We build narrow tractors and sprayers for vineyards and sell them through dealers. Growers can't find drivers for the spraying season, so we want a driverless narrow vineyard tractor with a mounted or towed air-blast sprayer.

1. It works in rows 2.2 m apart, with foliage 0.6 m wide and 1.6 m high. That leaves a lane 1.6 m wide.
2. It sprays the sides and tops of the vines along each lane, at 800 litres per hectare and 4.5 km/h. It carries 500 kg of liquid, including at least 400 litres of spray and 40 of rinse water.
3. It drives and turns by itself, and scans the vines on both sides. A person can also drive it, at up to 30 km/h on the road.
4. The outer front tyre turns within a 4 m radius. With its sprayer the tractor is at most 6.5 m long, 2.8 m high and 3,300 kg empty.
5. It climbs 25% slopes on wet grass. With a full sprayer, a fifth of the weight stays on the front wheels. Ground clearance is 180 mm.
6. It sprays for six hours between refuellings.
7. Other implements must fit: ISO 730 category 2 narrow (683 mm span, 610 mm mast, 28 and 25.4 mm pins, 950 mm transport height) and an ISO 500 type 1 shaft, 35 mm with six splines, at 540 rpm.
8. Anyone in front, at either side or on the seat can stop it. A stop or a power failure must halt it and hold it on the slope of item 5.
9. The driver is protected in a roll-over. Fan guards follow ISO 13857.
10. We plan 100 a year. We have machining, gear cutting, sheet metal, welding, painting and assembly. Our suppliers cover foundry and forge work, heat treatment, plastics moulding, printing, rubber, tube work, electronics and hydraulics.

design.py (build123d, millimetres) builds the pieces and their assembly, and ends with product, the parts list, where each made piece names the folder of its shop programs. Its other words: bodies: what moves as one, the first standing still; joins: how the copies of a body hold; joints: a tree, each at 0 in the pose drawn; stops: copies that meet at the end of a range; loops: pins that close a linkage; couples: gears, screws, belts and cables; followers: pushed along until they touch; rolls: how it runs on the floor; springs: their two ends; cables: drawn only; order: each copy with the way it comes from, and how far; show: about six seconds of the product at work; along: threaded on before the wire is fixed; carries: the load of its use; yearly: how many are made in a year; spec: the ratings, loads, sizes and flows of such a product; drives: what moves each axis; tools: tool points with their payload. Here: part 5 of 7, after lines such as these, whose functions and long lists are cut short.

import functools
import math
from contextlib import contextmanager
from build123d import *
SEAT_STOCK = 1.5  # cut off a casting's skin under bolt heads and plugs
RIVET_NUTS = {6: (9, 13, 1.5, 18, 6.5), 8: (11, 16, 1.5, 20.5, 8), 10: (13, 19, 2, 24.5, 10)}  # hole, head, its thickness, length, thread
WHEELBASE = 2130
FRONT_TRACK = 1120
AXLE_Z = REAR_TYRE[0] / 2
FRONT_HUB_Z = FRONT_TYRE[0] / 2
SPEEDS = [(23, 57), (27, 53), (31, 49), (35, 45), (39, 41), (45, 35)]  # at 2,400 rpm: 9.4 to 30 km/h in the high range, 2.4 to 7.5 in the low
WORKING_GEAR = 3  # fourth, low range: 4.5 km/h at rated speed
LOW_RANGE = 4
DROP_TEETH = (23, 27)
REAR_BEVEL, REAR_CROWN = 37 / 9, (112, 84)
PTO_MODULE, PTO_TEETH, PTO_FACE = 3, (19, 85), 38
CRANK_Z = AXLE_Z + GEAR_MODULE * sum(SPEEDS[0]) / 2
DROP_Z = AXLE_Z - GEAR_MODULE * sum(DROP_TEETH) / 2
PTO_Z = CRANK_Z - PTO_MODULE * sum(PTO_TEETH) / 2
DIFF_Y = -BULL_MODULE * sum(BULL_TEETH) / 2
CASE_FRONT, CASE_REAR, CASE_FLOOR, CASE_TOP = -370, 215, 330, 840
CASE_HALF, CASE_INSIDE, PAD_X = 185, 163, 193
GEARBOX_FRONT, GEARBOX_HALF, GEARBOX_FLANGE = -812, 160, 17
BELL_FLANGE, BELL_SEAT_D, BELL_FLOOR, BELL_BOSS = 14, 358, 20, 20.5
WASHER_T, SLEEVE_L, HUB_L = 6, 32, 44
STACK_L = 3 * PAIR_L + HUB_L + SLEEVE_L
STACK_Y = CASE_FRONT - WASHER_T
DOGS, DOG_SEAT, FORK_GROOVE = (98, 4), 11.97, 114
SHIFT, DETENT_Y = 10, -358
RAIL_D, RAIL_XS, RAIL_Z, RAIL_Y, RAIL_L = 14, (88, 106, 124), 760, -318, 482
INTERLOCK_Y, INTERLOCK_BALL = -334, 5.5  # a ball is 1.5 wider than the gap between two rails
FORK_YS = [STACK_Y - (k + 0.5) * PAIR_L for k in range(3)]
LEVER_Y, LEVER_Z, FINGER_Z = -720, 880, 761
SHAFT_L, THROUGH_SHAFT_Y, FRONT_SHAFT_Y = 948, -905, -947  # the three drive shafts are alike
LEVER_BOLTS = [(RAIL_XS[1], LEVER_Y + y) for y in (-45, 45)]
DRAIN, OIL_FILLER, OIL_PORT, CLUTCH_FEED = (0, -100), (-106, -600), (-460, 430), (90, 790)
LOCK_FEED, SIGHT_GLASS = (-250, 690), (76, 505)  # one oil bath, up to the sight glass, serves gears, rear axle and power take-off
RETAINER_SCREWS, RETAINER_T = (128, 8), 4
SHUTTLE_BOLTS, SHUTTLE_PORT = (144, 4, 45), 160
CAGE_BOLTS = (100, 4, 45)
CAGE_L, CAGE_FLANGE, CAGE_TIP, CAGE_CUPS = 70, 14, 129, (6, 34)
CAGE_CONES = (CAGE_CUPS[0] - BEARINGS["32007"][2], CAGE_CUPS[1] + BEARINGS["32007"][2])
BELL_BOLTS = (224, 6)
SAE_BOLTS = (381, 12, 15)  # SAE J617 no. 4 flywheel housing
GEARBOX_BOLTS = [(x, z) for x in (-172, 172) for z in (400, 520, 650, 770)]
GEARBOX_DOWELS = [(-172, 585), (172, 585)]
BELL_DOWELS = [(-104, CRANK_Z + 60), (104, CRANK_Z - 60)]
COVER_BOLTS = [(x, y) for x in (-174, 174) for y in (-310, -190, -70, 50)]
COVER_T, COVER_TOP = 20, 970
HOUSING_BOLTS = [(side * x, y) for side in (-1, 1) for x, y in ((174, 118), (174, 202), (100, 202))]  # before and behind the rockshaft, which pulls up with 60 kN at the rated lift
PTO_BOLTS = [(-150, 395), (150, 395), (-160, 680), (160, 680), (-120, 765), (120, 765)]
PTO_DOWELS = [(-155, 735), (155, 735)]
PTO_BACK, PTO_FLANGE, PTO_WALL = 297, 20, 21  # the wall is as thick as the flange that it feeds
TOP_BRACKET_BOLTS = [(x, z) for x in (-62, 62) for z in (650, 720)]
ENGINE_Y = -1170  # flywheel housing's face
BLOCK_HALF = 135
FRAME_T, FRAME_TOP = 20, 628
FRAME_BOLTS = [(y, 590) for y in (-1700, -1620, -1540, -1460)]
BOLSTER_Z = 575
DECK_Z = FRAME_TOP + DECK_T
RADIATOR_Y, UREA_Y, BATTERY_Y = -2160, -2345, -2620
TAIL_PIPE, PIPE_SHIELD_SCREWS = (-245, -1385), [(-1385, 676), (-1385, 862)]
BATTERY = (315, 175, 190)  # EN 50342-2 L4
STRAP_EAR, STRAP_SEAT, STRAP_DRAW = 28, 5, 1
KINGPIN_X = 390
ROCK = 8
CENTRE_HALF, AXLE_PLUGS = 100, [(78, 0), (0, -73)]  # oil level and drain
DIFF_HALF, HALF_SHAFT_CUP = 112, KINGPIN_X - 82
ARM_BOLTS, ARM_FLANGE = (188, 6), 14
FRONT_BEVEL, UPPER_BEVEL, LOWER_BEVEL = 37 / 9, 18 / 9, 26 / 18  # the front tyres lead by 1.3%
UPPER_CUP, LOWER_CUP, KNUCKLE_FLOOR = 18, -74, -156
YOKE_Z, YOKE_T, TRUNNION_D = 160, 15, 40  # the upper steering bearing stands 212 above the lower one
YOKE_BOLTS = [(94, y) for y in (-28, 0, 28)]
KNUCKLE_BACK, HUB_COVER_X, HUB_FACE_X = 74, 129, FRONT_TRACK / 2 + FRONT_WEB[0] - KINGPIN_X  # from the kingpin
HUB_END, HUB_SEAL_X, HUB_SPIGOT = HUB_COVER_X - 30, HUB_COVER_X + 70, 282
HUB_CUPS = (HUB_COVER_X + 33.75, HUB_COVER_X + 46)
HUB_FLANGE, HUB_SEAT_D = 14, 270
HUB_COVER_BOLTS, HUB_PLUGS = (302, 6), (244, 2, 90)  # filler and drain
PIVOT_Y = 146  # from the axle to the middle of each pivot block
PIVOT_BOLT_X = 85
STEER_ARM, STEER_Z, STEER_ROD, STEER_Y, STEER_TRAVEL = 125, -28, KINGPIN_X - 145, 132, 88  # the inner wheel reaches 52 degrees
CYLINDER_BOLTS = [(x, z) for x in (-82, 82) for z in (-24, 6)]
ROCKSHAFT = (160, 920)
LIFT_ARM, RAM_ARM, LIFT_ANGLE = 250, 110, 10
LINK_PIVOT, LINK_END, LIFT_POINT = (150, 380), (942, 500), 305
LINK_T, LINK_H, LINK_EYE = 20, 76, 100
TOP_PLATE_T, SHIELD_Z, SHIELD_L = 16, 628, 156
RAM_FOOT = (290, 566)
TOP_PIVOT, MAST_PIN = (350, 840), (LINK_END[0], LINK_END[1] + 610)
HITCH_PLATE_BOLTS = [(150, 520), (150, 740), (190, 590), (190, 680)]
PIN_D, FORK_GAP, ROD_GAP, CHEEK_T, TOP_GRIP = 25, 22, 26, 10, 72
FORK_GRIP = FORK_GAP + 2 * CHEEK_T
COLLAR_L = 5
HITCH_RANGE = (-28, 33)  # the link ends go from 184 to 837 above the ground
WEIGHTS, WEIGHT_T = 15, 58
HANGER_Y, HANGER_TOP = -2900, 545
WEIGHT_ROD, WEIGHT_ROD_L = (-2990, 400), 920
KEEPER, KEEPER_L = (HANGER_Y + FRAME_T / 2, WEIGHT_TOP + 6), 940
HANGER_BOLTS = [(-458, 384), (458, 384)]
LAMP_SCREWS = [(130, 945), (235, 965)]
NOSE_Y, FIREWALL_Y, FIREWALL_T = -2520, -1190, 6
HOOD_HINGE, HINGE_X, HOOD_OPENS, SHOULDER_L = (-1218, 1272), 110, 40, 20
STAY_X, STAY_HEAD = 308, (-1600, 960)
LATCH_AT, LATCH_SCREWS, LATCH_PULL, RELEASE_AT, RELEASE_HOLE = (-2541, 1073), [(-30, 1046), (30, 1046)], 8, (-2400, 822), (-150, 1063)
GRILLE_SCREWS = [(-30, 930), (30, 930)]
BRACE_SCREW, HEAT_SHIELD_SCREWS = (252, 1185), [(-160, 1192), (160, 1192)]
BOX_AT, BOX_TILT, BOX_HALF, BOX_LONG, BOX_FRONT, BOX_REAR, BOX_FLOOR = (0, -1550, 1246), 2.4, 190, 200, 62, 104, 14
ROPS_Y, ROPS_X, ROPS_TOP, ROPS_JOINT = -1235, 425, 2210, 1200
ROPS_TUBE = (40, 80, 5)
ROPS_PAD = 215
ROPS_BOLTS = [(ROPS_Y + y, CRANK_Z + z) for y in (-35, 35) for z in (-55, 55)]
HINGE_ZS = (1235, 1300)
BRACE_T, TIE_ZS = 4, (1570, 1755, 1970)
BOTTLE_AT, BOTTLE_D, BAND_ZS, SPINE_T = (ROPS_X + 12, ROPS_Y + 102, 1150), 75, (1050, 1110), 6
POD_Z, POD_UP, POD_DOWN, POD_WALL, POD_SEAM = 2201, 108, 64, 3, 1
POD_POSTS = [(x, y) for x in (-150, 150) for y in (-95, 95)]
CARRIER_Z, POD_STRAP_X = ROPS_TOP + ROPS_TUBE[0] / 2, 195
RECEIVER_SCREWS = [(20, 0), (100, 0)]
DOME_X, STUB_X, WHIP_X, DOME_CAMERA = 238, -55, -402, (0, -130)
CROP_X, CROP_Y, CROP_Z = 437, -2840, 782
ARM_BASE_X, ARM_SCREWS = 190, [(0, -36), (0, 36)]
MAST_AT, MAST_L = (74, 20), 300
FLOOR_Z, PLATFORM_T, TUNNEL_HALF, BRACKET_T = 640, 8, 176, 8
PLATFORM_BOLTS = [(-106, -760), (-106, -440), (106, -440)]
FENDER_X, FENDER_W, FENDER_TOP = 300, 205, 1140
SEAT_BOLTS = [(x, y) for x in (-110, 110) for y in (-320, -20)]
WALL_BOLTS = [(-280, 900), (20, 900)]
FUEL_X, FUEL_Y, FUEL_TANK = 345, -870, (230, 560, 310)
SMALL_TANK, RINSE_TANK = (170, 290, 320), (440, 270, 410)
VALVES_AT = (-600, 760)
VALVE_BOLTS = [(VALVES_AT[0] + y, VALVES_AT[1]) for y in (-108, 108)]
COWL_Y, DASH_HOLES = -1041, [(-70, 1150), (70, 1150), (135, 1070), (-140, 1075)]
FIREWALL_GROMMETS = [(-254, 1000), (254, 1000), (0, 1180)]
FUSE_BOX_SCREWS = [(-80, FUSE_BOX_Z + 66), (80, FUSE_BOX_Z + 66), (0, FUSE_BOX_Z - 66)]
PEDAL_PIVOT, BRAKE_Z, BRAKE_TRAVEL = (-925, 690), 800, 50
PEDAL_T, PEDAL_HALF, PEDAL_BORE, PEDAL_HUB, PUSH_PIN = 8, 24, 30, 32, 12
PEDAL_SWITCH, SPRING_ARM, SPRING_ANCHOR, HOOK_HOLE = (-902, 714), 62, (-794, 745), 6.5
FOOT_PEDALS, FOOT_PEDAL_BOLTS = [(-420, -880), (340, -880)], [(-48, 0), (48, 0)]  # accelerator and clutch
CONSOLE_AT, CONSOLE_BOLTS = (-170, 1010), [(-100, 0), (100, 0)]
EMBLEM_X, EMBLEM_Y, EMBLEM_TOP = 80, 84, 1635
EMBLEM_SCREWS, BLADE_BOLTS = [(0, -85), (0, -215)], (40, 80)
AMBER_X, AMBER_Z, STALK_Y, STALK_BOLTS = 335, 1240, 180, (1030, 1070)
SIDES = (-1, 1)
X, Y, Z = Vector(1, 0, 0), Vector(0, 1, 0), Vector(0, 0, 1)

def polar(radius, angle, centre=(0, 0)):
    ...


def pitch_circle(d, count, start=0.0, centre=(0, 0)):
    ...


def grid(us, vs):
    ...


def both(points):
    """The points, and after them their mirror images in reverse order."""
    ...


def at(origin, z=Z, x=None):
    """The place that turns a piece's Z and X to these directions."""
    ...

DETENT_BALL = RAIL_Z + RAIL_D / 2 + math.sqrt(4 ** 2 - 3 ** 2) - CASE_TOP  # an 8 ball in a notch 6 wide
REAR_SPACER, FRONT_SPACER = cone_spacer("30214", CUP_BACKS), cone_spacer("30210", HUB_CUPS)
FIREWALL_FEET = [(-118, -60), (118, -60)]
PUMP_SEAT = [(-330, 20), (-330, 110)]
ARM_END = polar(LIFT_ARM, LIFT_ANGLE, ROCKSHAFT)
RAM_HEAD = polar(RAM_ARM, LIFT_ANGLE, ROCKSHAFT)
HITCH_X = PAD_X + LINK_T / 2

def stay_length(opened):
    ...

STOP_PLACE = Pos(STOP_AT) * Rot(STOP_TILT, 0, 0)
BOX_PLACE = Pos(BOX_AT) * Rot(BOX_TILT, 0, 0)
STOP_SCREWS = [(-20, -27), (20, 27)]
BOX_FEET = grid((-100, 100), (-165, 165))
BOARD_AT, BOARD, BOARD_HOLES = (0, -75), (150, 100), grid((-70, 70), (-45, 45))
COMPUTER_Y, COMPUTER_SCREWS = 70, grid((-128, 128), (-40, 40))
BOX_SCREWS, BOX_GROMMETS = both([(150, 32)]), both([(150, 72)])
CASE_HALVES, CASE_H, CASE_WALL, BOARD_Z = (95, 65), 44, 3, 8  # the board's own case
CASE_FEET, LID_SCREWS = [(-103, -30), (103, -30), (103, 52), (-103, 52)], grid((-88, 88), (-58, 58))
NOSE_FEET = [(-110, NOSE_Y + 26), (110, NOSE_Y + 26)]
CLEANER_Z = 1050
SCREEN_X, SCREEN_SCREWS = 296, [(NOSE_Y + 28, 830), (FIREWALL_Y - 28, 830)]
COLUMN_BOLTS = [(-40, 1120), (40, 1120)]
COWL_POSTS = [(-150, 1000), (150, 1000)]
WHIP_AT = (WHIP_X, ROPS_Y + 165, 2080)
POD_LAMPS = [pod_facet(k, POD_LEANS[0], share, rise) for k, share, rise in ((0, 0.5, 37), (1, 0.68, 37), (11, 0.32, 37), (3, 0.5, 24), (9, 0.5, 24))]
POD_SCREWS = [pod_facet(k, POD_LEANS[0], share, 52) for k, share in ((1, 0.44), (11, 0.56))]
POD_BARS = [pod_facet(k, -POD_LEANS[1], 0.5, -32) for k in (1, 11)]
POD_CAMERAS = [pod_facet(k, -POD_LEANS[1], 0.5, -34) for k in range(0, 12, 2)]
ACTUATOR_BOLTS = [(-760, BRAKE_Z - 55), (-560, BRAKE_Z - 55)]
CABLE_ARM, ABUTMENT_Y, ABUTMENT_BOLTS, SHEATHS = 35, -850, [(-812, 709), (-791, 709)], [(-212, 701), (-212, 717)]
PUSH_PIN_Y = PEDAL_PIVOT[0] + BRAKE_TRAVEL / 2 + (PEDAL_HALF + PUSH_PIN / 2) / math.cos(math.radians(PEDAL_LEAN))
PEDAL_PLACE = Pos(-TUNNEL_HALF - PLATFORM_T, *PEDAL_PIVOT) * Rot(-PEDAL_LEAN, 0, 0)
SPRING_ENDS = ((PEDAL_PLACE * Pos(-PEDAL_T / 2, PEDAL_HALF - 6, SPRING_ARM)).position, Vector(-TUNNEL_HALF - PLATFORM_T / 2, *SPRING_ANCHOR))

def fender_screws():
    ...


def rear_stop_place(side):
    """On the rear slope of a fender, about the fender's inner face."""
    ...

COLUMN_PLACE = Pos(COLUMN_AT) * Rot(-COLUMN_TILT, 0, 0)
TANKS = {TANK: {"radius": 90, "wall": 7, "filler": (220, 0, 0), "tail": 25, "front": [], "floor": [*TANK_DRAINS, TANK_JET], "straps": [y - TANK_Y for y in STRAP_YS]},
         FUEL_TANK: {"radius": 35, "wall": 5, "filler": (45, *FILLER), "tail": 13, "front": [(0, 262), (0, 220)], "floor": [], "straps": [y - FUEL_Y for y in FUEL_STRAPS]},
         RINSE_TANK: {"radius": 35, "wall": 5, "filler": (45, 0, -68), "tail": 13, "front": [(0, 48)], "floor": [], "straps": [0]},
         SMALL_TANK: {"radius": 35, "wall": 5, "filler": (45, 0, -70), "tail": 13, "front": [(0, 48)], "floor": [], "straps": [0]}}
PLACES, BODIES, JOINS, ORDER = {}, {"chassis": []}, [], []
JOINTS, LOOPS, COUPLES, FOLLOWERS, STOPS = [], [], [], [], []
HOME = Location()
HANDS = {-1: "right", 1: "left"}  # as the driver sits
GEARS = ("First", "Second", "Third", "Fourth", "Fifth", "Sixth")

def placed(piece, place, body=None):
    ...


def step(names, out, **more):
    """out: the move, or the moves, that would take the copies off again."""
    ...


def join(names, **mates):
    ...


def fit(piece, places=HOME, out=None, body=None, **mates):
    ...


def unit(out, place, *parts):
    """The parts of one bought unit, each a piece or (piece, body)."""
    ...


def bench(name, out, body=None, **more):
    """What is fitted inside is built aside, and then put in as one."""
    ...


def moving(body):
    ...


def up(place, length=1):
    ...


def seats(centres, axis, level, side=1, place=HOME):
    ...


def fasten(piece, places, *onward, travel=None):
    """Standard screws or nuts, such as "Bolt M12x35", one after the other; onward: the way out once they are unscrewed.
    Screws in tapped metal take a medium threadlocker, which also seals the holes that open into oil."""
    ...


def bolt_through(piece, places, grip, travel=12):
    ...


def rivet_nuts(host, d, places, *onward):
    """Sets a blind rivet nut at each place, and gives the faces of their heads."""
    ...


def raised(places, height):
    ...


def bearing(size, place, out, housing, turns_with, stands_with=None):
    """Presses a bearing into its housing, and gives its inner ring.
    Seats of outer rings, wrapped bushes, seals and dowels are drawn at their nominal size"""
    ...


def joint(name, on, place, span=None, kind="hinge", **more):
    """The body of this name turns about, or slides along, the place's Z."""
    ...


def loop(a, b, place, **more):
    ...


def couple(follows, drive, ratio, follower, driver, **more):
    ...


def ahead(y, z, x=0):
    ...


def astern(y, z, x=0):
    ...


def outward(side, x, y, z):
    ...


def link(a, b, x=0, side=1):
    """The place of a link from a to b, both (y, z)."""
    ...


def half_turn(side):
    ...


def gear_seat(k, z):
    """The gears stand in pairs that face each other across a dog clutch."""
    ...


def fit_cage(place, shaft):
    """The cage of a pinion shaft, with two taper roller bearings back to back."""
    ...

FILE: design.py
def fit_selectors(engaged):
    """A rail that leaves neutral pushes the balls into the grooves of the other two, the far one through the pin in the middle rail."""
    shifts, middle = [SHIFT * (k == engaged) for k in range(3)], Vector(RAIL_XS[1], INTERLOCK_Y, RAIL_Z)
    forks = [fit("Shift fork", at((0, FORK_YS[k] - shift, AXLE_Z), -Y), X * 160, f"shift rail {k + 1}") for k, shift in enumerate(shifts)]
    rails = [placed("Shift rail", at((x, RAIL_Y - shift, RAIL_Z), -Y, Z), f"shift rail {n}") for n, (x, shift) in enumerate(zip(RAIL_XS, shifts), 1)]
    balls, stroke = [], INTERLOCK_BALL + RAIL_D + RAIL_XS[0] - RAIL_XS[1]
    for n, side in enumerate(SIDES, 1):
        name, place = f"interlock {n}", at(middle + X * side * (RAIL_D + INTERLOCK_BALL) / 2, X * -side)
        balls += fit("Interlock ball", place, X * 120, name)
        joint(name, "chassis", place, (0, stroke), "slide")
        FOLLOWERS.append({"joint": name, "between": [balls[-1], rails[1 + side], rails[1]], "pushed": True})
    for side, ball in zip(SIDES, balls):
        step([rails[1 + side]], Y * -520, aside={ball: [-side * stroke, 0, 0]})
    with bench("middle rail with pin", Y * -520):
        step([rails[1]], None)
        pin = fit("Interlock pin", at(middle - Vector(6, shifts[1]), X), X * 20, "interlock pin")
    for k, shift in enumerate(shifts):
        name, clutch = f"shift rail {k + 1}", f"dog clutch {k + 1}"
        fit("Fork pin", Pos(RAIL_XS[k], FORK_YS[k] - shift, RAIL_Z - 14), Z * 60, name, press=[*forks[k], rails[k]])
        neutral = {} if shift else {"after": {f"shift rail {engaged + 1}": SHIFT}}
        joint(name, "chassis", astern(DETENT_Y, RAIL_Z, RAIL_XS[k]), (shift - SHIFT, shift + SHIFT), "slide", holds_by=[f"Detent ball-{k + 1}", rails[k]], **neutral)
        joint(clutch, "output shaft", astern(FORK_YS[k], AXLE_Z), (shift - SHIFT, shift + SHIFT), "slide")
        loop(name, clutch, astern(FORK_YS[k] - shift, AXLE_Z), type="slot", along=[1, 0, 0])
        STOPS.extend({"joint": name, "at": shift - side * SHIFT, "between": [f"Dog sleeve-{k + 1}", f"{gear} gear-1"]} for side, gear in zip(SIDES, GEARS[2 * k:]))
    joint("interlock pin", "shift rail 2", at(middle - Y * shifts[1], X), (-1, 1), "slide")
    FOLLOWERS.append({"joint": "interlock pin", "between": pin + balls, "pushed": True})
    fasten("Bolt M8x12", [outward(1, CASE_HALF - SEAT_STOCK, INTERLOCK_Y, RAIL_Z)])


def fit_gearbox():
    off, engaged = Y * -520, WORKING_GEAR // 2
    fit("Rear case")
    fasten("Bolt M16x16", seats([DRAIN], "Z", CASE_FLOOR + SEAT_STOCK, -1))
    rear_ring = bearing("6209", astern(CASE_FRONT, CRANK_Z), Y * -40, ["Rear case-1"], "main shaft")
    with bench("pinion shaft with bearing", Y * -90):
        shaft = fit("Rear bevel pinion", ahead(DIFF_Y, AXLE_Z), None, "output shaft")
        join(shaft, press=bearing("QJ212", astern(CASE_FRONT, AXLE_Z), off, ["Rear case-1"], "output shaft"))
    fit("Bearing retainer", at((0, CASE_FRONT, AXLE_Z), -Y, X), off)
    fasten("Button screw M8x16", seats(pitch_circle(*RETAINER_SCREWS, 0, (0, AXLE_Z)), "Y", CASE_FRONT - RETAINER_T, -1))
    fit("Pipe gland", seats([CLUTCH_FEED, LOCK_FEED], "X", CASE_HALF - SEAT_STOCK), X * 30)
    fit("Stack washer", astern(STACK_Y, AXLE_Z), off, "output shaft")
    with bench("main shaft with washer", Y * -40, "main shaft"):
        main = fit("Main shaft", ahead(STACK_Y, CRANK_Z), press=rear_ring)
        fit("Thrust washer", astern(STACK_Y, CRANK_Z), Y * 40)
    with moving("output shaft"):
        for k, name in enumerate(GEARS):
            seat, body = gear_seat(k, AXLE_Z), f"{name.lower()} gear"
            with bench(f"{name.lower()} gear on its sleeve", off):
                fit("Gear sleeve", seat)
                fit("Needle cage", seat * Pos(0, 0, 3.9), up(seat, 40))
                fit(f"{name} gear", seat * Pos(0, 0, 3.9), up(seat, 40), body)
            pinion = fit(f"{name} pinion", gear_seat(k, CRANK_Z), off, "main shaft")
            joint(body, "chassis", astern(seat.position.Y, AXLE_Z))
            if k != WORKING_GEAR:
                couple(body, "main shaft", -SPEEDS[k][0] / SPEEDS[k][1], f"{name} gear-1", *pinion)
            if k % 2 == 0:
                clutch = ahead(FORK_YS[k // 2] - SHIFT * (k // 2 == engaged), AXLE_Z)
                fit("Gear spacer", gear_seat(k, CRANK_Z) * Pos(0, 0, SLEEVE_L), off, "main shaft")
                fit("Dog hub", ahead(FORK_YS[k // 2], AXLE_Z), off)
                with bench(f"dog clutch {k // 2 + 1}", off, f"dog clutch {k // 2 + 1}"):
                    sleeve = fit("Dog sleeve", clutch)
                    fit("Dog pin", seats(pitch_circle(*DOGS), "Z", -20, place=clutch), Y * -40, press=sleeve)
        fit("Gear spacer", gear_seat(6, AXLE_Z), off)
        drop = fit("First pinion", ahead(STACK_Y - STACK_L + SLEEVE_L, AXLE_Z), off)
        fit("Thrust washer", ahead(STACK_Y - STACK_L, AXLE_Z), off)
    with moving("main shaft"):
        fit("Gear spacer", gear_seat(6, CRANK_Z), off)
        fit("Gear sleeve", astern(STACK_Y - STACK_L, CRANK_Z), off)
        fit("Thrust washer", ahead(STACK_Y - STACK_L, CRANK_Z), off)
    fit_selectors(engaged)
    fit("Case dowel", seats(GEARBOX_DOWELS, "Y", CASE_FRONT + 12, -1), Y * -20, press=["Rear case-1"])
    cage = ahead(GEARBOX_FRONT, DROP_Z)
    with bench("gear case with drop shaft", off):
        case = fit("Gear case")
        with bench("drop shaft cage", Y * -30):
            sleeve = fit_cage(cage, "Drop shaft")
        fasten("Cap screw M8x25", seats(pitch_circle(*CAGE_BOLTS), "Z", CAGE_FLANGE, place=cage))
        fit("Drop shaft", cage, Y * 600, "front drive")
        fit("Circlip", cage * Pos(0, 0, CAGE_CONES[1]), Y * -90, "front drive", snap=["Drop shaft-1"])
        fit("Cage seal", cage * Pos(0, 0, 62), Y * -80, press=sleeve)
    fasten("Bolt M12x35", seats(GEARBOX_BOLTS, "Y", CASE_FRONT - GEARBOX_FLANGE, -1))
    for z, body, name in ((AXLE_Z, "output shaft", shaft), (CRANK_Z, "main shaft", main)):
        join(name, press=bearing("6209", ahead(STACK_Y - STACK_L - WASHER_T, z), Y * -100, case, body))
    fit("Shaft nut M45", ahead(STACK_Y - STACK_L - 25, AXLE_Z), Y * -30, "output shaft")
    fit("End cover 85", astern(GEARBOX_FRONT, AXLE_Z), Y * -30, press=case)
    for name, z in (("output shaft", AXLE_Z), ("main shaft", CRANK_Z), ("front drive", DROP_Z)):
        joint(name, "chassis", astern(GEARBOX_FRONT, z))
    couple("output shaft", "differential", -REAR_BEVEL, "Rear bevel pinion-1", "Rear differential-1", unit=True)
    name, (small, large) = GEARS[WORKING_GEAR], SPEEDS[WORKING_GEAR]
    couple(f"{name.lower()} gear", "output shaft", 1, f"{name} gear-1", f"Dog pin-{engaged * DOGS[1] + 1}")
    couple("main shaft", f"{name.lower()} gear", -large / small, f"{name} pinion-1", f"{name} gear-1")
    couple("front drive", "output shaft", -DROP_TEETH[0] / DROP_TEETH[1], "Drop shaft-1", *drop)


def fit_power_take_off():
    case, top, low = ["Rear case-1"], astern(CASE_REAR + WASHER_T, CRANK_Z), astern(CASE_REAR + WASHER_T, PTO_Z)
    ring = bearing("6209", ahead(CASE_REAR, CRANK_Z), Y * 40, case, "crankshaft")
    fit("PTO clutch", astern(0, CRANK_Z), [Y * -10, Z * 260], "crankshaft")
    fit("Drive shaft", astern(THROUGH_SHAFT_Y, CRANK_Z), Y * -960, "crankshaft")
    pinion = fit("PTO pinion", top, Y * 100, "crankshaft", press=ring)
    fit("Case dowel", seats(PTO_DOWELS, "Y", CASE_REAR - 12), Y * 20, press=case)
    with bench("PTO case with shaft", Y * 190):
        cover, back = fit("PTO case"), Pos(0, 0, PTO_FACE + WASHER_T)
        join(pinion, press=bearing("6209", top * back, Y * -80, cover, "crankshaft"))
        with bench("PTO shaft with gear and bearings", Y * -210, "PTO"):
            shaft = fit("PTO shaft", low)
            gear = fit("PTO gear", low, Y * -80)
            fit("Thrust washer", low * Pos(0, 0, -WASHER_T), Y * -40)
            fit("Thrust washer", low * Pos(0, 0, PTO_FACE), Y * 140)
            for place, out, housing in ((low * back, Y * 140, cover), (ahead(CASE_REAR, PTO_Z), Y * -40, case)):
                join(shaft, press=bearing("6209", place, out, housing, "PTO", "chassis"))
        fit("Pinion seal", ahead(PTO_BACK, PTO_Z), Y * 120, press=cover)
    fasten("Bolt M12x35", seats(PTO_BOLTS, "Y", CASE_REAR + PTO_FLANGE))
    fit("Sight glass", seats([SIGHT_GLASS], "Y", PTO_BACK), Y * 20)
    joint("PTO", "chassis", low)
    couple("PTO", "crankshaft", -PTO_TEETH[0] / PTO_TEETH[1], *gear, *pinion)

def fit_engine():
    bell, engine = at((0, GEARBOX_FRONT, CRANK_Z), -Y), Pos(0, ENGINE_Y, CRANK_Z)
    fit("Case dowel", seats(BELL_DOWELS, "Y", GEARBOX_FRONT + 12, -1), Y * -20, press=["Gear case-1"])
    fit("Clutch housing", bell, Y * -150)
    fasten("Bolt M16x40", seats(pitch_circle(*BELL_BOLTS), "Z", BELL_BOSS, place=bell))
    step([placed("Shuttle case", bell), *(placed(f"Shuttle {end}", ahead(GEARBOX_FRONT, CRANK_Z), body) for end, body in (("input", "crankshaft"), ("output", "main shaft")))], Y * -380)
    fasten("Cap screw M8x25", seats(pitch_circle(*SHUTTLE_BOLTS), "Z", 32, place=bell))
    step([*(placed(piece, engine) for piece in ("Engine", "Exhaust filter", "Cooling fan")), placed("Crankshaft", ahead(ENGINE_Y, CRANK_Z), "crankshaft")], Y * -120)
    fasten("Bolt M10x30", seats(pitch_circle(*SAE_BOLTS), "Y", BELL_FLANGE, place=engine))
    pump = engine * Pos(-BLOCK_HALF, PUMP_SEAT[0][0], PUMP_SEAT[0][1] + 45)
    fit("Hydraulic pump", pump, X * -200)
    fasten("Bolt M10x30", seats(PUMP_SEAT, "X", -BLOCK_HALF - 14, -1, engine))
    joint("crankshaft", "chassis", astern(ENGINE_Y, CRANK_Z))
    couple("crankshaft", "main shaft", -LOW_RANGE, "Shuttle input-1", "Shuttle output-1", unit=True)  # ahead in the low range; neutral, reverse and the high range are in the unit
    with bench("front frame", Z * -420):
        rails = fit("Frame rail", [Pos(side * (BLOCK_HALF + FRAME_T / 2), 0, 0) for side in SIDES])
        fit("Bolster", Pos(0, -WHEELBASE, BOLSTER_Z), Z * 100, weld=rails)
        fit("Weight hanger", HOME, Y * -50, weld=rails)
        fit("Deck", HOME, Z * 50, weld=rails)
    for side in SIDES:
        fasten("Bolt M16x45", seats(FRAME_BOLTS, "X", side * (BLOCK_HALF + FRAME_T), side))


def front_carrier_seat(side):
    return outward(side, DIFF_HALF, -WHEELBASE, DROP_Z) * Rot(180, 0, 0)


def fit_axle_end(side):
    hand, out, centre = HANDS[side], X * side, Vector(side * KINGPIN_X, -WHEELBASE, FRONT_HUB_Z)
    knuckle, wheel, shaft = f"{hand} knuckle", f"{hand} front wheel", f"{hand} kingpin shaft"
    upright, hub, beam = lambda z: Pos(centre + Z * z), lambda x: at(centre + out * x, out), lambda x: outward(side, x, -WHEELBASE, DROP_Z)
    arm = fit("Axle arm", at((0, -WHEELBASE, DROP_Z), out, Z))
    fit("Kingpin", upright(0), Z * -60, press=arm)
    fit("Bearing 30207 outer", upright(UPPER_CUP), Z * 160, press=arm)
    with bench(f"{hand} kingpin shaft with cone", Z * 300, shaft):
        spindle = fit("Kingpin shaft", upright(0))
        fit("Bearing 30207 inner", upright(UPPER_CUP), Z * -170, press=spindle)
    foot = upright(LOWER_CUP) * Rot(180, 0, 0)
    with bench(f"{hand} knuckle with bush", Z * -300, knuckle):
        housing = fit(f"{hand.title()} knuckle", at(centre, Z, out))
        fit("Kingpin bush", upright(0), Z * 240, press=housing)
        fit("Kingpin O-ring", upright(-21.5), Z * 200)
        fit("Bearing 32007 outer", foot, Z * -100, press=housing)
    with moving(shaft):  # the gear head is still open for the anvil
        fit("Bearing 32007 inner", foot, Z * -100, press=spindle)
        pinion = fit("Lower bevel", upright(0), Z * -80)
        fit("Pinion washer", upright(-129), Z * -50)
        fasten("Bolt M12x20", [upright(-129) * Rot(180, 0, 0)])
    fit("End cover 200", upright(KNUCKLE_FLOOR), Z * -30, knuckle, press=housing)
    fit("Kingpin cap", upright(0), Z * 50, press=arm)
    with bench(f"{hand} half shaft with cone", out * -300, "front differential"):
        half = fit("Half shaft", beam(0))
        fit("Bearing 30207 inner", beam(HALF_SHAFT_CUP), out * -290, press=half)
    fit("Bearing 30207 outer", beam(HALF_SHAFT_CUP), out * -290, press=arm)
    fit("Cup spacer", beam(DIFF_HALF), out * -270)
    fit("Bearing 30208 outer", front_carrier_seat(side), out * -70, press=arm)
    with moving(knuckle):
        with bench(f"{hand} knuckle yoke", Z * 40):
            fit("Yoke bush", upright(YOKE_Z), Z * 30, press=fit("Knuckle yoke", at(centre, Z, out)))
        fasten("Bolt M12x35", seats(YOKE_BOLTS, "Z", YOKE_Z + YOKE_T, place=at(centre, Z, out)))
        fit("Axle breather", upright(YOKE_Z + YOKE_T + 1), Z * 20, "front axle")
        with bench(f"{hand} front hub", out * 70):
            cover = fit("Hub cover", hub(0))
            cones = bearing("30210", hub(HUB_CUPS[0]) * Rot(180, 0, 0), out * -50, cover, wheel)
            fit("Front cone spacer", hub(FRONT_SPACER[0]), out * 60, wheel)
            cones += bearing("30210", hub(HUB_CUPS[1]), out * 50, cover, wheel)
            fit("Hub seal", hub(HUB_SEAL_X), out * 20, press=cover)
            with moving(wheel):
                fit("Front hub", hub(0), out * 130, press=cones)
                gear = fit("Hub bevel", hub(0), out * -60)
                fit("Shaft end plate", hub(HUB_END - 5), out * -30)
                fasten("Bolt M16x30", [hub(HUB_END - 5) * Rot(180, 0, 0)])
        fasten("Bolt M10x30", seats(pitch_circle(*HUB_COVER_BOLTS), "Z", HUB_COVER_X + HUB_FLANGE, place=hub(0)))
        fasten("Bolt M16x16", seats(pitch_circle(*HUB_PLUGS), "Z", HUB_COVER_X + HUB_FLANGE, place=hub(0)))
    joint(knuckle, "front axle", upright(0), (-53, 53))  # the cylinder's stroke ends it at 52 degrees on the inside of a bend and 42 on the outside
    joint(shaft, "front axle", upright(0))
    joint(wheel, knuckle, outward(1, side * FRONT_TRACK / 2, -WHEELBASE, FRONT_HUB_Z))
    couple(shaft, "front differential", -side / UPPER_BEVEL, *spindle, *half, unit=True)
    couple(wheel, shaft, side / LOWER_BEVEL, *gear, *pinion, unit=True)


def fit_steering():
    barrel = Pos(0, STEER_Y - WHEELBASE, FRONT_HUB_Z + STEER_Z)
    unit(Z * -150, barrel, "Steering barrel", ("Steering rod", "steering"))
    fasten("Bolt M12x30", seats(CYLINDER_BOLTS, "Y", CENTRE_HALF + 16, place=Pos(0, -WHEELBASE, DROP_Z)))
    joint("steering", "front axle", at(barrel.position, X), (-STEER_TRAVEL, STEER_TRAVEL), "slide")
    for side, hand in HANDS.items():
        a, b, rod = barrel.position + X * side * STEER_ROD, barrel.position + Vector(side * KINGPIN_X, STEER_ARM - STEER_Y), f"{hand} tie rod"
        ends = ((a, b, "steering"), (b, a, f"{hand} knuckle"))
        with bench(rod, Y * 80, rod):
            fit("Tie rod", at(a, b - a, Z))
            for here, there, body in ends:
                inward = (there - here).normalized()
                if body == "steering":
                    with bench(f"{rod} end with jam nut", inward * -45):
                        unit(None, at(here, Z, inward), "Rod end", ("Rod end ball", body))
                        fasten("Thin nut M16", [at(here + inward * 30, inward)], travel=40)
                else:
                    unit(inward * -45, at(here, Z, inward), "Rod end", ("Rod end ball", body))
        for here, _, body in ends:
            with moving(body):
                fasten("Bolt M16x40", [Pos(here + Z * 10.5)])
        joint(rod, "steering", Pos(a))  # ball joints, which here only turn about the upright
        loop(rod, f"{hand} knuckle", Pos(b))


def fit_front_axle():
    case, _ = unit(Y * -110, ahead(GEARBOX_FRONT, DROP_Z), "Front clutch case", ("Front clutch", "front drive"))  # closed by springs; its coil opens it on the road and in tight turns; it slips at 1,540 N m a wheel
    join([case], press=["Bearing cage-1"])
    with moving("front drive"):
        fit("Drive shaft", ahead(FRONT_SHAFT_Y, DROP_Z), [Y * -45, Z * -200])
        with bench("coupling", [Y * -45, Z * -200]):
            sleeve = fit("Shaft coupling", ahead(FRONT_SHAFT_Y - SHAFT_L - 3, DROP_Z))
            fit("Spring pin", Pos(0, FRONT_SHAFT_Y - SHAFT_L - 3, DROP_Z - 22.5), Z * 60, press=sleeve)
    rear, front = astern(CENTRE_HALF - WHEELBASE, DROP_Z), ahead(-CENTRE_HALF - WHEELBASE, DROP_Z)
    with bench("front axle", [Y * -45, Z * -320], "front axle"):
        fit("Axle centre", Pos(0, -WHEELBASE, DROP_Z))
        with bench("front differential with cones", X * 240, "front differential"):
            carrier = fit("Front differential", outward(-1, 0, -WHEELBASE, DROP_Z))
            for side in SIDES:
                fit("Bearing 30208 inner", front_carrier_seat(side), X * side * 30, press=carrier)
        with bench("front pinion cage", Y * 70):
            cage = fit_cage(rear, "Front bevel pinion")
            fit("Front bevel pinion", rear, Y * -160, "front drive")
            fit("Shaft nut M35", rear * Pos(0, 0, CAGE_CONES[1]), Y * 90, "front drive")
            fit("Cage seal", rear * Pos(0, 0, 62), Y * 80, press=cage)
        fit("Axle trunnion", front, Y * -30)
        fasten("Bolt M16x16", seats(AXLE_PLUGS, "Y", -CENTRE_HALF, -1, Pos(0, -WHEELBASE, DROP_Z)))
        fasten("Cap screw M8x25", [seat for place in (rear, front) for seat in seats(pitch_circle(*CAGE_BOLTS), "Z", CAGE_FLANGE, place=place)])
        for side, hand in HANDS.items():
            with bench(f"{hand} axle end", X * side * 70):
                fit_axle_end(side)
            fasten("Bolt M12x35", seats(pitch_circle(*ARM_BOLTS, 90, (-WHEELBASE, DROP_Z)), "X", side * (CENTRE_HALF + ARM_FLANGE), side))
        fit_steering()
        for side, place in ((1, rear), (-1, front)):
            with bench(f"pivot block {(side + 3) // 2}", Y * side * 130, "chassis"):
                pivot = fit("Pivot block", at((0, side * PIVOT_Y - WHEELBASE, DROP_Z), -Y))
                fit("Pivot bush", place * Pos(0, 0, CAGE_FLANGE + 0.2), Y * side * -60, press=pivot)
    for side in SIDES:
        fasten("Bolt M16x40", seats(grid([side * PIVOT_BOLT_X], (-PIVOT_Y - WHEELBASE, PIVOT_Y - WHEELBASE)), "Z", BOLSTER_Z - 20, -1), X * side * 200, travel=50)
    joint("front axle", "chassis", astern(-WHEELBASE, DROP_Z), (-ROCK, ROCK), holds_by="load")
    STOPS.extend({"joint": "front axle", "at": -side * ROCK, "between": [f"Axle arm-{n}", f"Frame rail-{n}"]} for n, side in enumerate(SIDES, 1))
    joint("front differential", "front axle", outward(1, 0, -WHEELBASE, DROP_Z))
    couple("front differential", "front drive", 1 / FRONT_BEVEL, "Front differential-1", "Front bevel pinion-1", unit=True)


def fit_pin(piece, grip, centre, x, side, body):
    with moving(body):
        fit(piece, outward(side, x + grip / 2, *centre), X * side * (grip + 16))
        fasten("Thin nut M20", [outward(-side, grip / 2 - x, *centre)], (Y if x else Z) * 120, travel=14)


def fit_hitch():
    rock = lambda x, side=1: link(ROCKSHAFT, ARM_END, side * x, side)
    for n, x in enumerate(RAIL_XS, 1):
        plunger, _ = unit(Z * 90, Pos(x, DETENT_Y, CASE_TOP), "Detent plunger", ("Detent ball", f"detent {n}"))
        join([plunger], press=["Rear case-1"])
        joint(f"detent {n}", "chassis", Pos(x, DETENT_Y, CASE_TOP + DETENT_BALL), (0, 2), "slide")
        FOLLOWERS.append({"joint": f"detent {n}", "between": [f"Detent ball-{n}", f"Shift rail-{n}"], "toward": -1})
    with bench("lift cover with rockshaft", Z * 60):
        cover = fit("Lift cover")
        for side in SIDES:
            fit("Rockshaft bush", rock(142, side), X * side * 60, press=cover)
        with moving("hitch"):
            fit("Rockshaft", rock(0), X * 420)
            for side in SIDES:
                fit("Rockshaft collar", rock(PAD_X - COLLAR_L, side), X * side * 50)
                fit("Lift arm", rock(HITCH_X, side), X * side * 40)
                fit("Shaft end plate", rock(PAD_X + LINK_T, side), X * side * 20)
                fasten("Bolt M16x30", [rock(PAD_X + LINK_T + 5, side)])
    fasten("Bolt M12x150", seats(HOUSING_BOLTS, "Z", COVER_TOP))
    joint("hitch", "chassis", rock(0), HITCH_RANGE)
    fit("Link shaft", outward(1, 0, *LINK_PIVOT), X * 520, glue=["Rear case-1"])
    with bench("top link bracket", Y * 60):
        plate = fit("Top bracket")
        fit("Top lug", [Pos(side * (TOP_GRIP - CHEEK_T) / 2, 0, 0) for side in SIDES], Y * 30, weld=plate)
        fit("PTO shield", Pos(0, PTO_BACK + 2, 0), Z * -30, weld=plate)
    fasten("Bolt M12x35", seats(TOP_BRACKET_BOLTS, "Y", PTO_BACK + TOP_PLATE_T))
    fit("Top link", link(TOP_PIVOT, MAST_PIN), Z * 120, "top link")
    fit_pin("Top link pin", TOP_GRIP, TOP_PIVOT, 0, 1, "chassis")
    joint("top link", "chassis", outward(1, 0, *TOP_PIVOT))
    for side, hand in HANDS.items():
        x, barrel, ram = side * HITCH_X, f"{hand} lift barrel", f"{hand} lift ram"
        fit("Hitch plate", Pos(x, 0, 0), Y * 250)
        fasten("Bolt M16x40", seats(HITCH_PLATE_BOLTS, "X", side * (PAD_X + LINK_T), side))
        step([placed("Lift barrel", link(RAM_FOOT, RAM_HEAD, x), barrel), placed("Lift ram", link(RAM_HEAD, RAM_FOOT, x), ram)], Vector(0, *polar(260, LIFT_ANGLE)))
        fit_pin("Pivot bolt", FORK_GRIP, RAM_FOOT, HITCH_X, side, barrel)
        fit_pin("Pivot bolt", FORK_GRIP, RAM_HEAD, HITCH_X, side, ram)
        joint(barrel, "chassis", outward(1, x, *RAM_FOOT))
        joint(ram, barrel, at((x, *RAM_HEAD), Vector(0, *RAM_HEAD) - Vector(0, *RAM_FOOT)), (-60, 60), "slide")
        loop(ram, "hitch", outward(1, x, *RAM_HEAD))


def fit_tank(piece, place, size, out, filler=("Filler neck", "Filler cap"), tail="Tank tail"):
    """A tank with its fittings and straps; a fuel tank hangs under the floor, with its seat upward. Gives the seats of the straps' screws."""
    hangs, straps = size == FUEL_TANK, [place * Pos(0, y, 0) for y in TANKS[size]["straps"]]
    with bench(f"{piece.lower()} {len(PLACES.get(piece, ())) + 1}", out):
        tank, (mouth,) = fit(piece, place), seats([TANKS[size]["filler"][1:]], "Z", 0 if hangs else size[2], -1 if hangs else 1, place)
        for port in [place * at((x, -size[1] / 2, z), -Y, X) for x, z in TANKS[size]["front"]] + seats(TANKS[size]["floor"], "Z", 0, -1, place):
            fit(tail, port, up(port, 20), weld=tank)
        join(unit(Z * 30, mouth, *filler)[:1], weld=tank)
        fit(f"{piece} strap", straps, up(place, size[2] + 30))
    return raised(strap_feet(straps, size[0]), STRAP_DRAW + 2)


def strap_feet(places, width):
    return [seat for place in places for seat in seats(both([(width / 2 + STRAP_EAR, 0)]), "Z", 0, place=place)]


def fit_studded(piece, places, wall):
    for place in places:
        fit(piece, place, up(place, 40))
    fasten("Thin nut M12", [place * Pos(0, 0, -wall) * Rot(180, 0, 0) for place in places])


def fit_station():
    floor, wall, deck = CASE_TOP + PLATFORM_T, TUNNEL_HALF + PLATFORM_T, CASE_TOP + COVER_T + 4
    fit("Oil filler", Pos(*OIL_FILLER, CASE_TOP), Z * 30)
    for side, hose in ((-1, -Y), (1, Z)):  # suction and return, set in retaining compound
        fit("Oil elbow", at((side * 147, *OIL_PORT), X * side, hose), X * side * 30, glue=["Gear case-1"])
    pin, actuator, pivot = Vector(-wall, PUSH_PIN_Y, BRAKE_Z), Pos(-wall, 0, BRAKE_Z), lambda x: outward(-1, wall + x, *PEDAL_PIVOT)
    with bench("platform with pedal", Z * 600):
        fit("Platform")
        with bench("brake pedal", X * -60, "pedal"):
            fit("Pedal hub", pivot(PEDAL_T), X * -20, weld=fit("Brake pedal", PEDAL_PLACE))
        fit("Pedal bush", pivot(0), X * -50)
        fasten("Bolt M16x75", [pivot(PEDAL_T + PEDAL_HUB + 8)])
        fasten("Nut M16", [pivot(-PLATFORM_T) * Rot(180, 0, 0)])
        fit("Pedal switch", seats([PEDAL_SWITCH], "X", -TUNNEL_HALF), X * 20)
        step([placed("Pedal spring", at(SPRING_ENDS[0], SPRING_ENDS[1] - SPRING_ENDS[0]))], None, in_place="opened")
        for piece, (x, y) in zip(("Accelerator", "Clutch pedal"), FOOT_PEDALS):
            unit(Z * 30, Pos(x, y, FLOOR_Z + PLATFORM_T), piece, f"{piece} treadle")
            fasten("Bolt M8x12", seats(FOOT_PEDAL_BOLTS, "Z", 5, place=Pos(x, y, FLOOR_Z + PLATFORM_T)))
    fasten("Bolt M10x20", seats(PLATFORM_BOLTS, "Z", floor))
    unit(Z * 160, Pos(RAIL_XS[1], LEVER_Y, LEVER_Z), "Lever tower", ("Gear lever", "gear lever"))
    joint("gear lever", "chassis", outward(1, RAIL_XS[1], LEVER_Y, LEVER_Z))  # a ball, which also leans 9 degrees to each outer rail
    loop("shift rail 2", "gear lever", outward(1, RAIL_XS[1], LEVER_Y, FINGER_Z), type="slot", along=[0, 0, 1])
    fasten("Bolt M10x30", seats(LEVER_BOLTS, "Z", LEVER_Z - 26))
    for side in SIDES:
        fasten("Bolt M8x12", fit_tank("Fuel tank", Pos(side * FUEL_X, FUEL_Y, FLOOR_Z) * Rot(0, 180, 0), FUEL_TANK, Z * -60))
    fit("Hydraulic valves", outward(1, wall, *VALVES_AT), X * 60)
    fasten("Bolt M8x16", seats(VALVE_BOLTS, "X", wall + 6))
    with moving("pedal"):
        eye = seats([(0, CABLE_ARM)], "X", -PEDAL_T, -1, PEDAL_PLACE)
        fit("Cable eye", eye, X * -20)
        fasten("Bolt M8x16", raised(eye, 9))
    fit("Cable abutment", HOME, [X * -20, Y * 60, Z * 400])
    fasten("Bolt M8x16", seats(ABUTMENT_BOLTS, "X", -wall - BRACKET_T, -1))
    unit(X * -60, actuator, "Brake actuator", ("Brake rod", "brake"))
    fasten("Bolt M8x16", seats(ACTUATOR_BOLTS, "X", -wall - 6, -1))
    joint("brake", "chassis", at(pin - X * 38, -Y), (0, BRAKE_TRAVEL), "slide")
    joint("pedal", "chassis", outward(1, -wall - PEDAL_T, *PEDAL_PIVOT), (0, 30))  # the cables go on to both brakes' ramps, which end its stroke and aren't joints
    FOLLOWERS.append({"joint": "pedal", "between": ["Brake pedal-1", "Brake rod-1"], "toward": -1})
    fit("Seat deck", HOME, Z * 200)
    fasten("Bolt M10x40", seats(COVER_BOLTS, "Z", deck))
    emblem = Pos(EMBLEM_X, EMBLEM_Y, EMBLEM_TOP)
    fit("Emblem blade", emblem, Z * 150)
    fasten("Bolt M8x12", seats([(EMBLEM_X, CASE_TOP + COVER_T + z) for z in BLADE_BOLTS], "Y", EMBLEM_Y - 4, -1))
    fit("Emblem", emblem * Pos(0, BRACKET_T, 0), Y * 30)
    fasten("Button screw M6x10", seats(EMBLEM_SCREWS, "Y", BRACKET_T + 2, place=emblem))
    for side, hand in HANDS.items():
        stalk = Pos(0, STALK_Y, 0) * half_turn(side)
        with bench(f"{hand} fender", X * side * 300):
            face = FENDER_X + RIVET_NUTS[6][2]
            heads = rivet_nuts(fit(f"{hand.title()} fender", Pos(side * face, 0, 0)), 6, seats(fender_screws(), "X", side * face, -side))
            fit("Fender wall", Pos(side * (FENDER_X - 2), 0, 0), X * side * -30)
            fasten("Button screw M6x25", raised(heads, 4))
            fit("Lamp stalk", stalk, Z * 200)
            bolt_through("Bolt M8x20", seats(grid([0], STALK_BOLTS), "X", FENDER_X - 10, -1, stalk), 10)
            fit_studded("Amber lamp", [stalk * Pos(AMBER_X, 0, AMBER_Z - 48)], 6)
            stop = Pos(side * face, 0, 0) * rear_stop_place(side)
            unit(up(stop, 30), stop, "Stop station", "Stop button")
            fasten("Tapping screw 4.2x13", seats(STOP_SCREWS, "Z", 4, place=stop))
            if side < 0:
                console = Pos(4 - FENDER_X, *CONSOLE_AT)
                fit("Console", console, X * 30)
                bolt_through("Bolt M8x20", seats(CONSOLE_BOLTS, "X", 4, place=console), 8)
        bolt_through("Bolt M8x20", seats(WALL_BOLTS, "X", side * FENDER_X, side), 8)
    fit("Seat", Pos(0, 0, deck), Z * 400)
    for side in SIDES:
        fasten("Bolt M10x20", seats([p for p in SEAT_BOLTS if p[0] * side > 0], "Z", deck + 6), X * side * 140, Z * 400)


def fit_dash():
    back = FIREWALL_Y + FIREWALL_T
    with bench("firewall with fuse box", Z * 500):
        fit("Firewall")
        fit("Fuse box", HOME, Y * -30)
        fasten("Button screw M6x10", seats(FUSE_BOX_SCREWS, "Y", FIREWALL_Y - 4, -1))
        fit("Heat shield", HOME, Y * -30)
        fasten("Button screw M6x10", seats(HEAT_SHIELD_SCREWS, "Y", FIREWALL_Y - 2, -1))
    fasten("Bolt M10x20", seats(FIREWALL_FEET, "Z", 215 + FIREWALL_T, place=Pos(0, ENGINE_Y, CRANK_Z)))
    fit("Grommet", seats(FIREWALL_GROMMETS, "Y", back), Y * 20, press=["Firewall-1"])
    fit("Column bracket", HOME, Y * 60)
    fasten("Button screw M6x16", seats(COLUMN_BOLTS, "Y", back + BRACKET_T))
    fit("Cowl pillar", seats(COWL_POSTS, "Y", back), Y * 20)


def fit_cowl():
    with bench("dash", [Y * 250, Z * 200]):
        fit("Dash cowl")
        for piece, place in zip(("Key switch", "Display", "Shuttle lever", "Dash stop"), seats(DASH_HOLES, "Y", COWL_Y)):
            fit_studded(piece, [place], 3)
    fasten("Button screw M6x10", seats(COWL_POSTS, "Y", COWL_Y))
    unit(up(COLUMN_PLACE, 120), COLUMN_PLACE, "Steering column", ("Steering wheel", "steering wheel"))
    fasten("Bolt M8x16", seats(both([(52, 0)]), "Z", 8, place=COLUMN_PLACE))
    joint("steering wheel", "chassis", COLUMN_PLACE, holds_by="hand")  # it moves the steering cylinder by oil, so no couple joins them


def fit_nose():
    battery = Pos(0, BATTERY_Y, DECK_Z)
    fit("Radiator", Pos(0, RADIATOR_Y, DECK_Z), [Y * -50, Z * 700])
    fasten("Bolt M8x16", seats(both([(124, RADIATOR_Y)]), "Z", DECK_Z + 6))
    fasten("Bolt M8x12", fit_tank("Small tank", Pos(0, UREA_Y, DECK_Z) * Rot(0, 0, 90), SMALL_TANK, Y * -60))
    fit("Battery", battery, Z * 50)
    fit("Battery strap", battery, Z * 220)
    fasten("Bolt M8x12", raised(strap_feet([battery], BATTERY[0]), STRAP_DRAW + 2))
    with bench("nose", Z * 600):
        fit("Nose plate")
        unit(Y * -30, Pos(0, *LATCH_AT), "Hood latch", ("Latch slide", "hood latch"))
        fasten("Button screw M6x12", seats(LATCH_SCREWS, "Y", NOSE_Y))
        fit("Air cleaner", Pos(0, NOSE_Y, CLEANER_Z), Y * 30)
        fasten("Bolt M8x16", seats(both([(85, CLEANER_Z)]), "Y", NOSE_Y - 3, -1))
        for hand in HANDS.values():
            fit(f"{hand.title()} headlamp", HOME, Y * -30)
        fasten("Button screw M6x16", seats(both(LAMP_SCREWS), "Y", NOSE_Y))
        with bench("grille with block", Y * -320):
            fit("Grille block", HOME, Y * 260, glue=fit("Grille"))
        fasten("Tapping screw 4.8x16", seats(GRILLE_SCREWS, "Y", NOSE_Y))
    fasten("Bolt M8x12", seats(NOSE_FEET, "Z", DECK_Z + 3))


def fit_hood():
    foot, stay = SCREEN_SCREWS[1], link(SCREEN_SCREWS[1], STAY_HEAD, STAY_X)
    for side, hand in HANDS.items():
        face = side * (SCREEN_X + 1.5)
        with bench(f"{hand} side screen", X * side * 120):
            fit("Side screen", Pos(side * (SCREEN_X + 0.75), 0, 0))
            if side < 0:
                fit("Pipe shield", HOME, X * 30)
                fasten("Tapping screw 4.8x9.5", seats(PIPE_SHIELD_SCREWS, "X", face, side))
                fit_studded("Hood release", seats([RELEASE_AT], "X", face, side), 1.5)
        front, rear = seats(SCREEN_SCREWS, "X", face, side)
        bolt_through("Button screw M6x12", [front], 4.5)
        if side < 0:  # on the left, the stay's screw holds the screen
            fasten("Button screw M6x10", [rear])
    with bench("hood", Z * 450, "hood", aside={"Latch slide-1": [-LATCH_PULL, 0, 0]}):
        hood = fit("Hood")
        for piece, seat, out in (("Hood front block", at((0, *LATCH_AT), -Z), Z * -420), ("Stay block", outward(-1, -STAY_X - SHOULDER_L / 2, *STAY_HEAD), [X * -60, Z * -200])):
            fit("Hood insert", seat, up(seat, 20), press=fit(piece, HOME, out, glue=hood))  # knurled, and set hot
        fit("Hood striker", Pos(0, *LATCH_AT), Z * -20)
        unit([X * -60, Z * -200], stay, ("Stay tube", "stay tube"), ("Stay rod", "stay rod"))
        fit("Shoulder screw", outward(-1, -STAY_X - SHOULDER_L / 2, *STAY_HEAD), X * -40)
        fit("Hinge saddle", HOME, Z * 40, glue=hood)
        for end in ("Front", "Rear"):
            fit(f"{end} box saddle", BOX_PLACE, Z * 40, glue=hood)
        fit("Stop saddle", STOP_PLACE, up(STOP_PLACE, 40), glue=hood)
        unit(up(STOP_PLACE, 30), STOP_PLACE, "Stop station", "Stop button")
        fasten("Tapping screw 4.2x13", seats(STOP_SCREWS, "Z", 4, place=STOP_PLACE))
        floor = BOX_PLACE * Pos(0, 0, BOX_FLOOR + 2)
        case, board = floor * Pos(*BOARD_AT, 0), floor * Pos(*BOARD_AT, BOARD_Z)
        with bench("control box", Z * 40):
            fit("Box tray", BOX_PLACE)
            fit("Board case", case, up(case, 100))
            fasten("Tapping screw 4.8x9.5", seats(CASE_FEET, "Z", CASE_WALL, place=case))
            fit("Control board", board, up(board, 100))
            fasten("Cap screw M3x6", seats(BOARD_HOLES, "Z", 1.6, place=board))
            fit("Board case lid", case, up(case, 60))
            fasten("Button screw M4x10", seats(LID_SCREWS, "Z", CASE_H + 2, place=case))
            fit("Computer", floor * Pos(0, COMPUTER_Y, 0), up(floor, 100))
            fasten("Tapping screw 4.8x9.5", seats(COMPUTER_SCREWS, "Z", 3, place=floor * Pos(0, COMPUTER_Y, 0)))
        fasten("Tapping screw 4.8x13", seats(BOX_FEET, "Z", 0, place=floor))
        cover = fit("Box cover", BOX_PLACE, up(floor, 120))
        fit("Box panel", BOX_PLACE * at((0, 0, (BOX_FRONT + BOX_REAR) / 2), (0, BOX_FRONT - BOX_REAR, 2 * BOX_LONG)), Z * 20, glue=cover)
        fit("Grommet", seats(BOX_GROMMETS, "Y", BOX_LONG, place=BOX_PLACE), Plane(BOX_PLACE).y_dir * 20, press=cover)
        fasten("Tapping screw 4.8x9.5", [seat for side in SIDES for seat in seats(BOX_SCREWS, "Y", side * BOX_LONG, side, BOX_PLACE)])
    for side in SIDES:
        fit("Shoulder screw", outward(-side, -HINGE_X, *HOOD_HINGE), [X * side * -35, Z * 60])
    fit("Shoulder screw", outward(1, SCREEN_X + 1.5, *foot), X * 40)
    joint("hood latch", "chassis", at((-15, LATCH_AT[0], LATCH_AT[1] - 10), -X), (0, LATCH_PULL), "slide")
    joint("hood", "chassis", outward(-1, 0, *HOOD_HINGE), (0, HOOD_OPENS), after={"hood latch": LATCH_PULL}, holds_by=["Stay tube-1", "Stay rod-1"])
    joint("stay tube", "chassis", outward(1, STAY_X, *foot))
    joint("stay rod", "stay tube", at((STAY_X, *STAY_HEAD), Plane(stay).x_dir), (0, math.ceil(stay_length(HOOD_OPENS) - stay_length(0))), "slide")
    loop("stay rod", "hood", outward(1, STAY_X, *STAY_HEAD))
    STOPS.extend([{"joint": "hood", "at": 0, "between": ["Hood front block-1", "Hood latch-1"]}, {"joint": "hood", "at": HOOD_OPENS, "between": ["Stay rod-1", "Stay tube-1"]}])


def fit_pod():
    pod, under = Pos(0, ROPS_Y, POD_Z), Pos(0, ROPS_Y, CARRIER_Z)
    fit("Pod carrier", under, Z * 30)
    straps = [under * at((side * POD_STRAP_X, 0, 0), -Z, Y) for side in SIDES]
    fit("Pod strap", straps, Z * -60)
    bolt_through("Bolt M8x20", raised(strap_feet(straps, ROPS_TUBE[1]), STRAP_DRAW + 2), STRAP_DRAW + 8)
    fit("Receiver", under * Pos(60, 0, 6), Z * 30)
    fasten("Button screw M6x10", seats(RECEIVER_SCREWS, "Z", 10, place=under))
    fit("Upper pod pillar", seats(POD_POSTS, "Z", 6, place=under), Z * 30)
    fit("Lower pod pillar", seats(POD_POSTS, "Z", 0, -1, under), Z * -30)
    with bench("lower pod shell", [Z * -135, Y * -400]):
        fit("Pod bottom", pod)
        for facet in POD_CAMERAS:
            fit("Pod camera", pod * facet.location, facet.z_dir * 50)
        fasten("Thin nut M16", [pod * facet.location * Pos(0, 0, -POD_WALL) * Rot(180, 0, 0) for facet in POD_CAMERAS])
        for facet in POD_BARS:
            fit("Light bar", pod * facet.location, facet.z_dir * 30)
            bolt_through("Button screw M5x16", seats(both([(77, 0)]), "Z", 6, place=pod * facet.location), 6 + POD_WALL)
        fit_studded("Dome camera", seats([DOME_CAMERA], "Z", -POD_DOWN, -1, pod), POD_WALL)
    fasten("Button screw M6x10", seats(POD_POSTS, "Z", -POD_DOWN, -1, pod))
    with bench("upper pod shell", Z * 340):
        fit("Pod top", pod)
        fit_studded("Satellite antenna", seats(both([(DOME_X, 0)]), "Z", POD_UP, place=pod), POD_WALL)
        fit_studded("Modem antenna", [pod * Pos(STUB_X, 0, POD_UP)], POD_WALL)
        for facet in POD_LAMPS:
            unit(facet.z_dir * 30, pod * facet.location, "Warning lamp", "Warning lamp lens")
            bolt_through("Button screw M5x16", seats(both([(32, 0)]), "Z", 6, place=pod * facet.location), 6 + POD_WALL)
        bolt_through("Button screw M5x10", [pod * facet.location for facet in POD_SCREWS], POD_WALL)
    fasten("Button screw M6x10", seats(POD_POSTS, "Z", POD_UP, place=pod))


def fit_roll_bar():
    home, reach = Pos(0, ROPS_Y, 0), ROPS_TUBE[0] / 2
    for side, hand in HANDS.items():
        with bench(f"{hand} roll bar post", X * side * 200):
            foot = fit("Post foot", home * half_turn(side))
            post = fit("Roll bar post", home * half_turn(side), X * side * 30, weld=foot)
            for face in SIDES:
                fit("Joint plate", home * Pos(side * ROPS_X + face * (reach + 4), 0, 0), X * face * 30, weld=post)
        for y, z in ROPS_BOLTS:
            fasten("Bolt M16x40", [outward(side, ROPS_PAD + 15, y, z)], *[Y * math.copysign(25, y - ROPS_Y), X * side * 300] * (z > CRANK_Z))
    with bench("roll bar with pod", Z * 200):
        hoop = fit("Roll bar", home)
        for side in SIDES:
            fit("Crush sleeve", seats(grid([ROPS_Y], HINGE_ZS), "X", side * (ROPS_X - reach), side), X * side * 50, weld=hoop)
        fit("Whip bracket", Pos(WHIP_AT), Y * 30, weld=hoop)
        fit_pod()
        fit_studded("Whip antenna", [Pos(WHIP_AT)], BRACKET_T)
    for side in SIDES:
        fit(f"{HANDS[side].title()} brace", HOME, Y * 90)
        fasten("Button screw M6x10", seats([(side * BRACE_SCREW[0], BRACE_SCREW[1])], "Y", FIREWALL_Y + FIREWALL_T + BRACE_T))
        fasten("Bolt M16x80", seats(grid([ROPS_Y], HINGE_ZS), "X", side * (ROPS_X + reach + 8), side))
        fasten("Nut M16", [outward(-side, reach + 8 + brace - ROPS_X, ROPS_Y, z) for z, brace in zip(HINGE_ZS, (BRACE_T, 0))])
    for z in TIE_ZS:
        join(step([placed("Loom tie", Pos(-ROPS_X, ROPS_Y, z))], None, in_place="tied"), tie=hoop)
    bracket = fit("Bottle bracket", Pos(BOTTLE_AT), Y * 40)
    for z in BAND_ZS:
        join(step([placed("Bottle band", Pos(ROPS_X, ROPS_Y, z))], None, in_place="wound"), tie=["Roll bar post-2"], clamp=bracket)
    join(unit(Z * 200, Pos(BOTTLE_AT), "Extinguisher", "Extinguisher valve")[:1], clamp=bracket)


def fit_front_end():
    for k in range(WEIGHTS):
        fit("Front weight", Pos((k - (WEIGHTS - 1) / 2) * WEIGHT_T, 0, 0), [Z * 27, Y * -150])
    fit("Weight rod", outward(1, WEIGHT_ROD_L / 2, *WEIGHT_ROD), X * 970)
    fasten("Nut M20", [outward(side, WEIGHTS * WEIGHT_T / 2, *WEIGHT_ROD) for side in SIDES])
    fit("Keeper rod", outward(1, KEEPER_L / 2, *KEEPER), X * 970)
    fasten("Nut M12", [outward(side, WEIGHTS * WEIGHT_T / 2 + 20, *KEEPER) for side in SIDES])
    fasten("Bolt M12x20", seats(HANGER_BOLTS, "Y", HANGER_Y, -1))  # they close the spare holes for a front implement
    for side in SIDES:
        base, camera = Pos(side * ARM_BASE_X, CROP_Y, DECK_Z) * half_turn(side), Pos(side * CROP_X, CROP_Y, CROP_Z)
        mast = camera * Pos(-side * MAST_AT[0], MAST_AT[1], 200)
        fit("Camera arm", base, Z * 30)
        fasten("Cap screw M8x16", seats(ARM_SCREWS, "Z", 6, place=base))
        unit(Z * 30, camera, "Crop camera", "Crop camera sockets" if side > 0 else "Crop camera plate")
        fasten("Cap screw M8x16", seats(ARM_SCREWS, "Z", -8, -1, camera * Pos(side * 18, 0, 0)))
        fit("Mast stud", mast * Pos(0, 0, 18), Z * 30)
        fit("Antenna mast", mast, Z * 30)
        fit("Puck antenna", mast * Pos(0, 0, MAST_L), Z * 30)
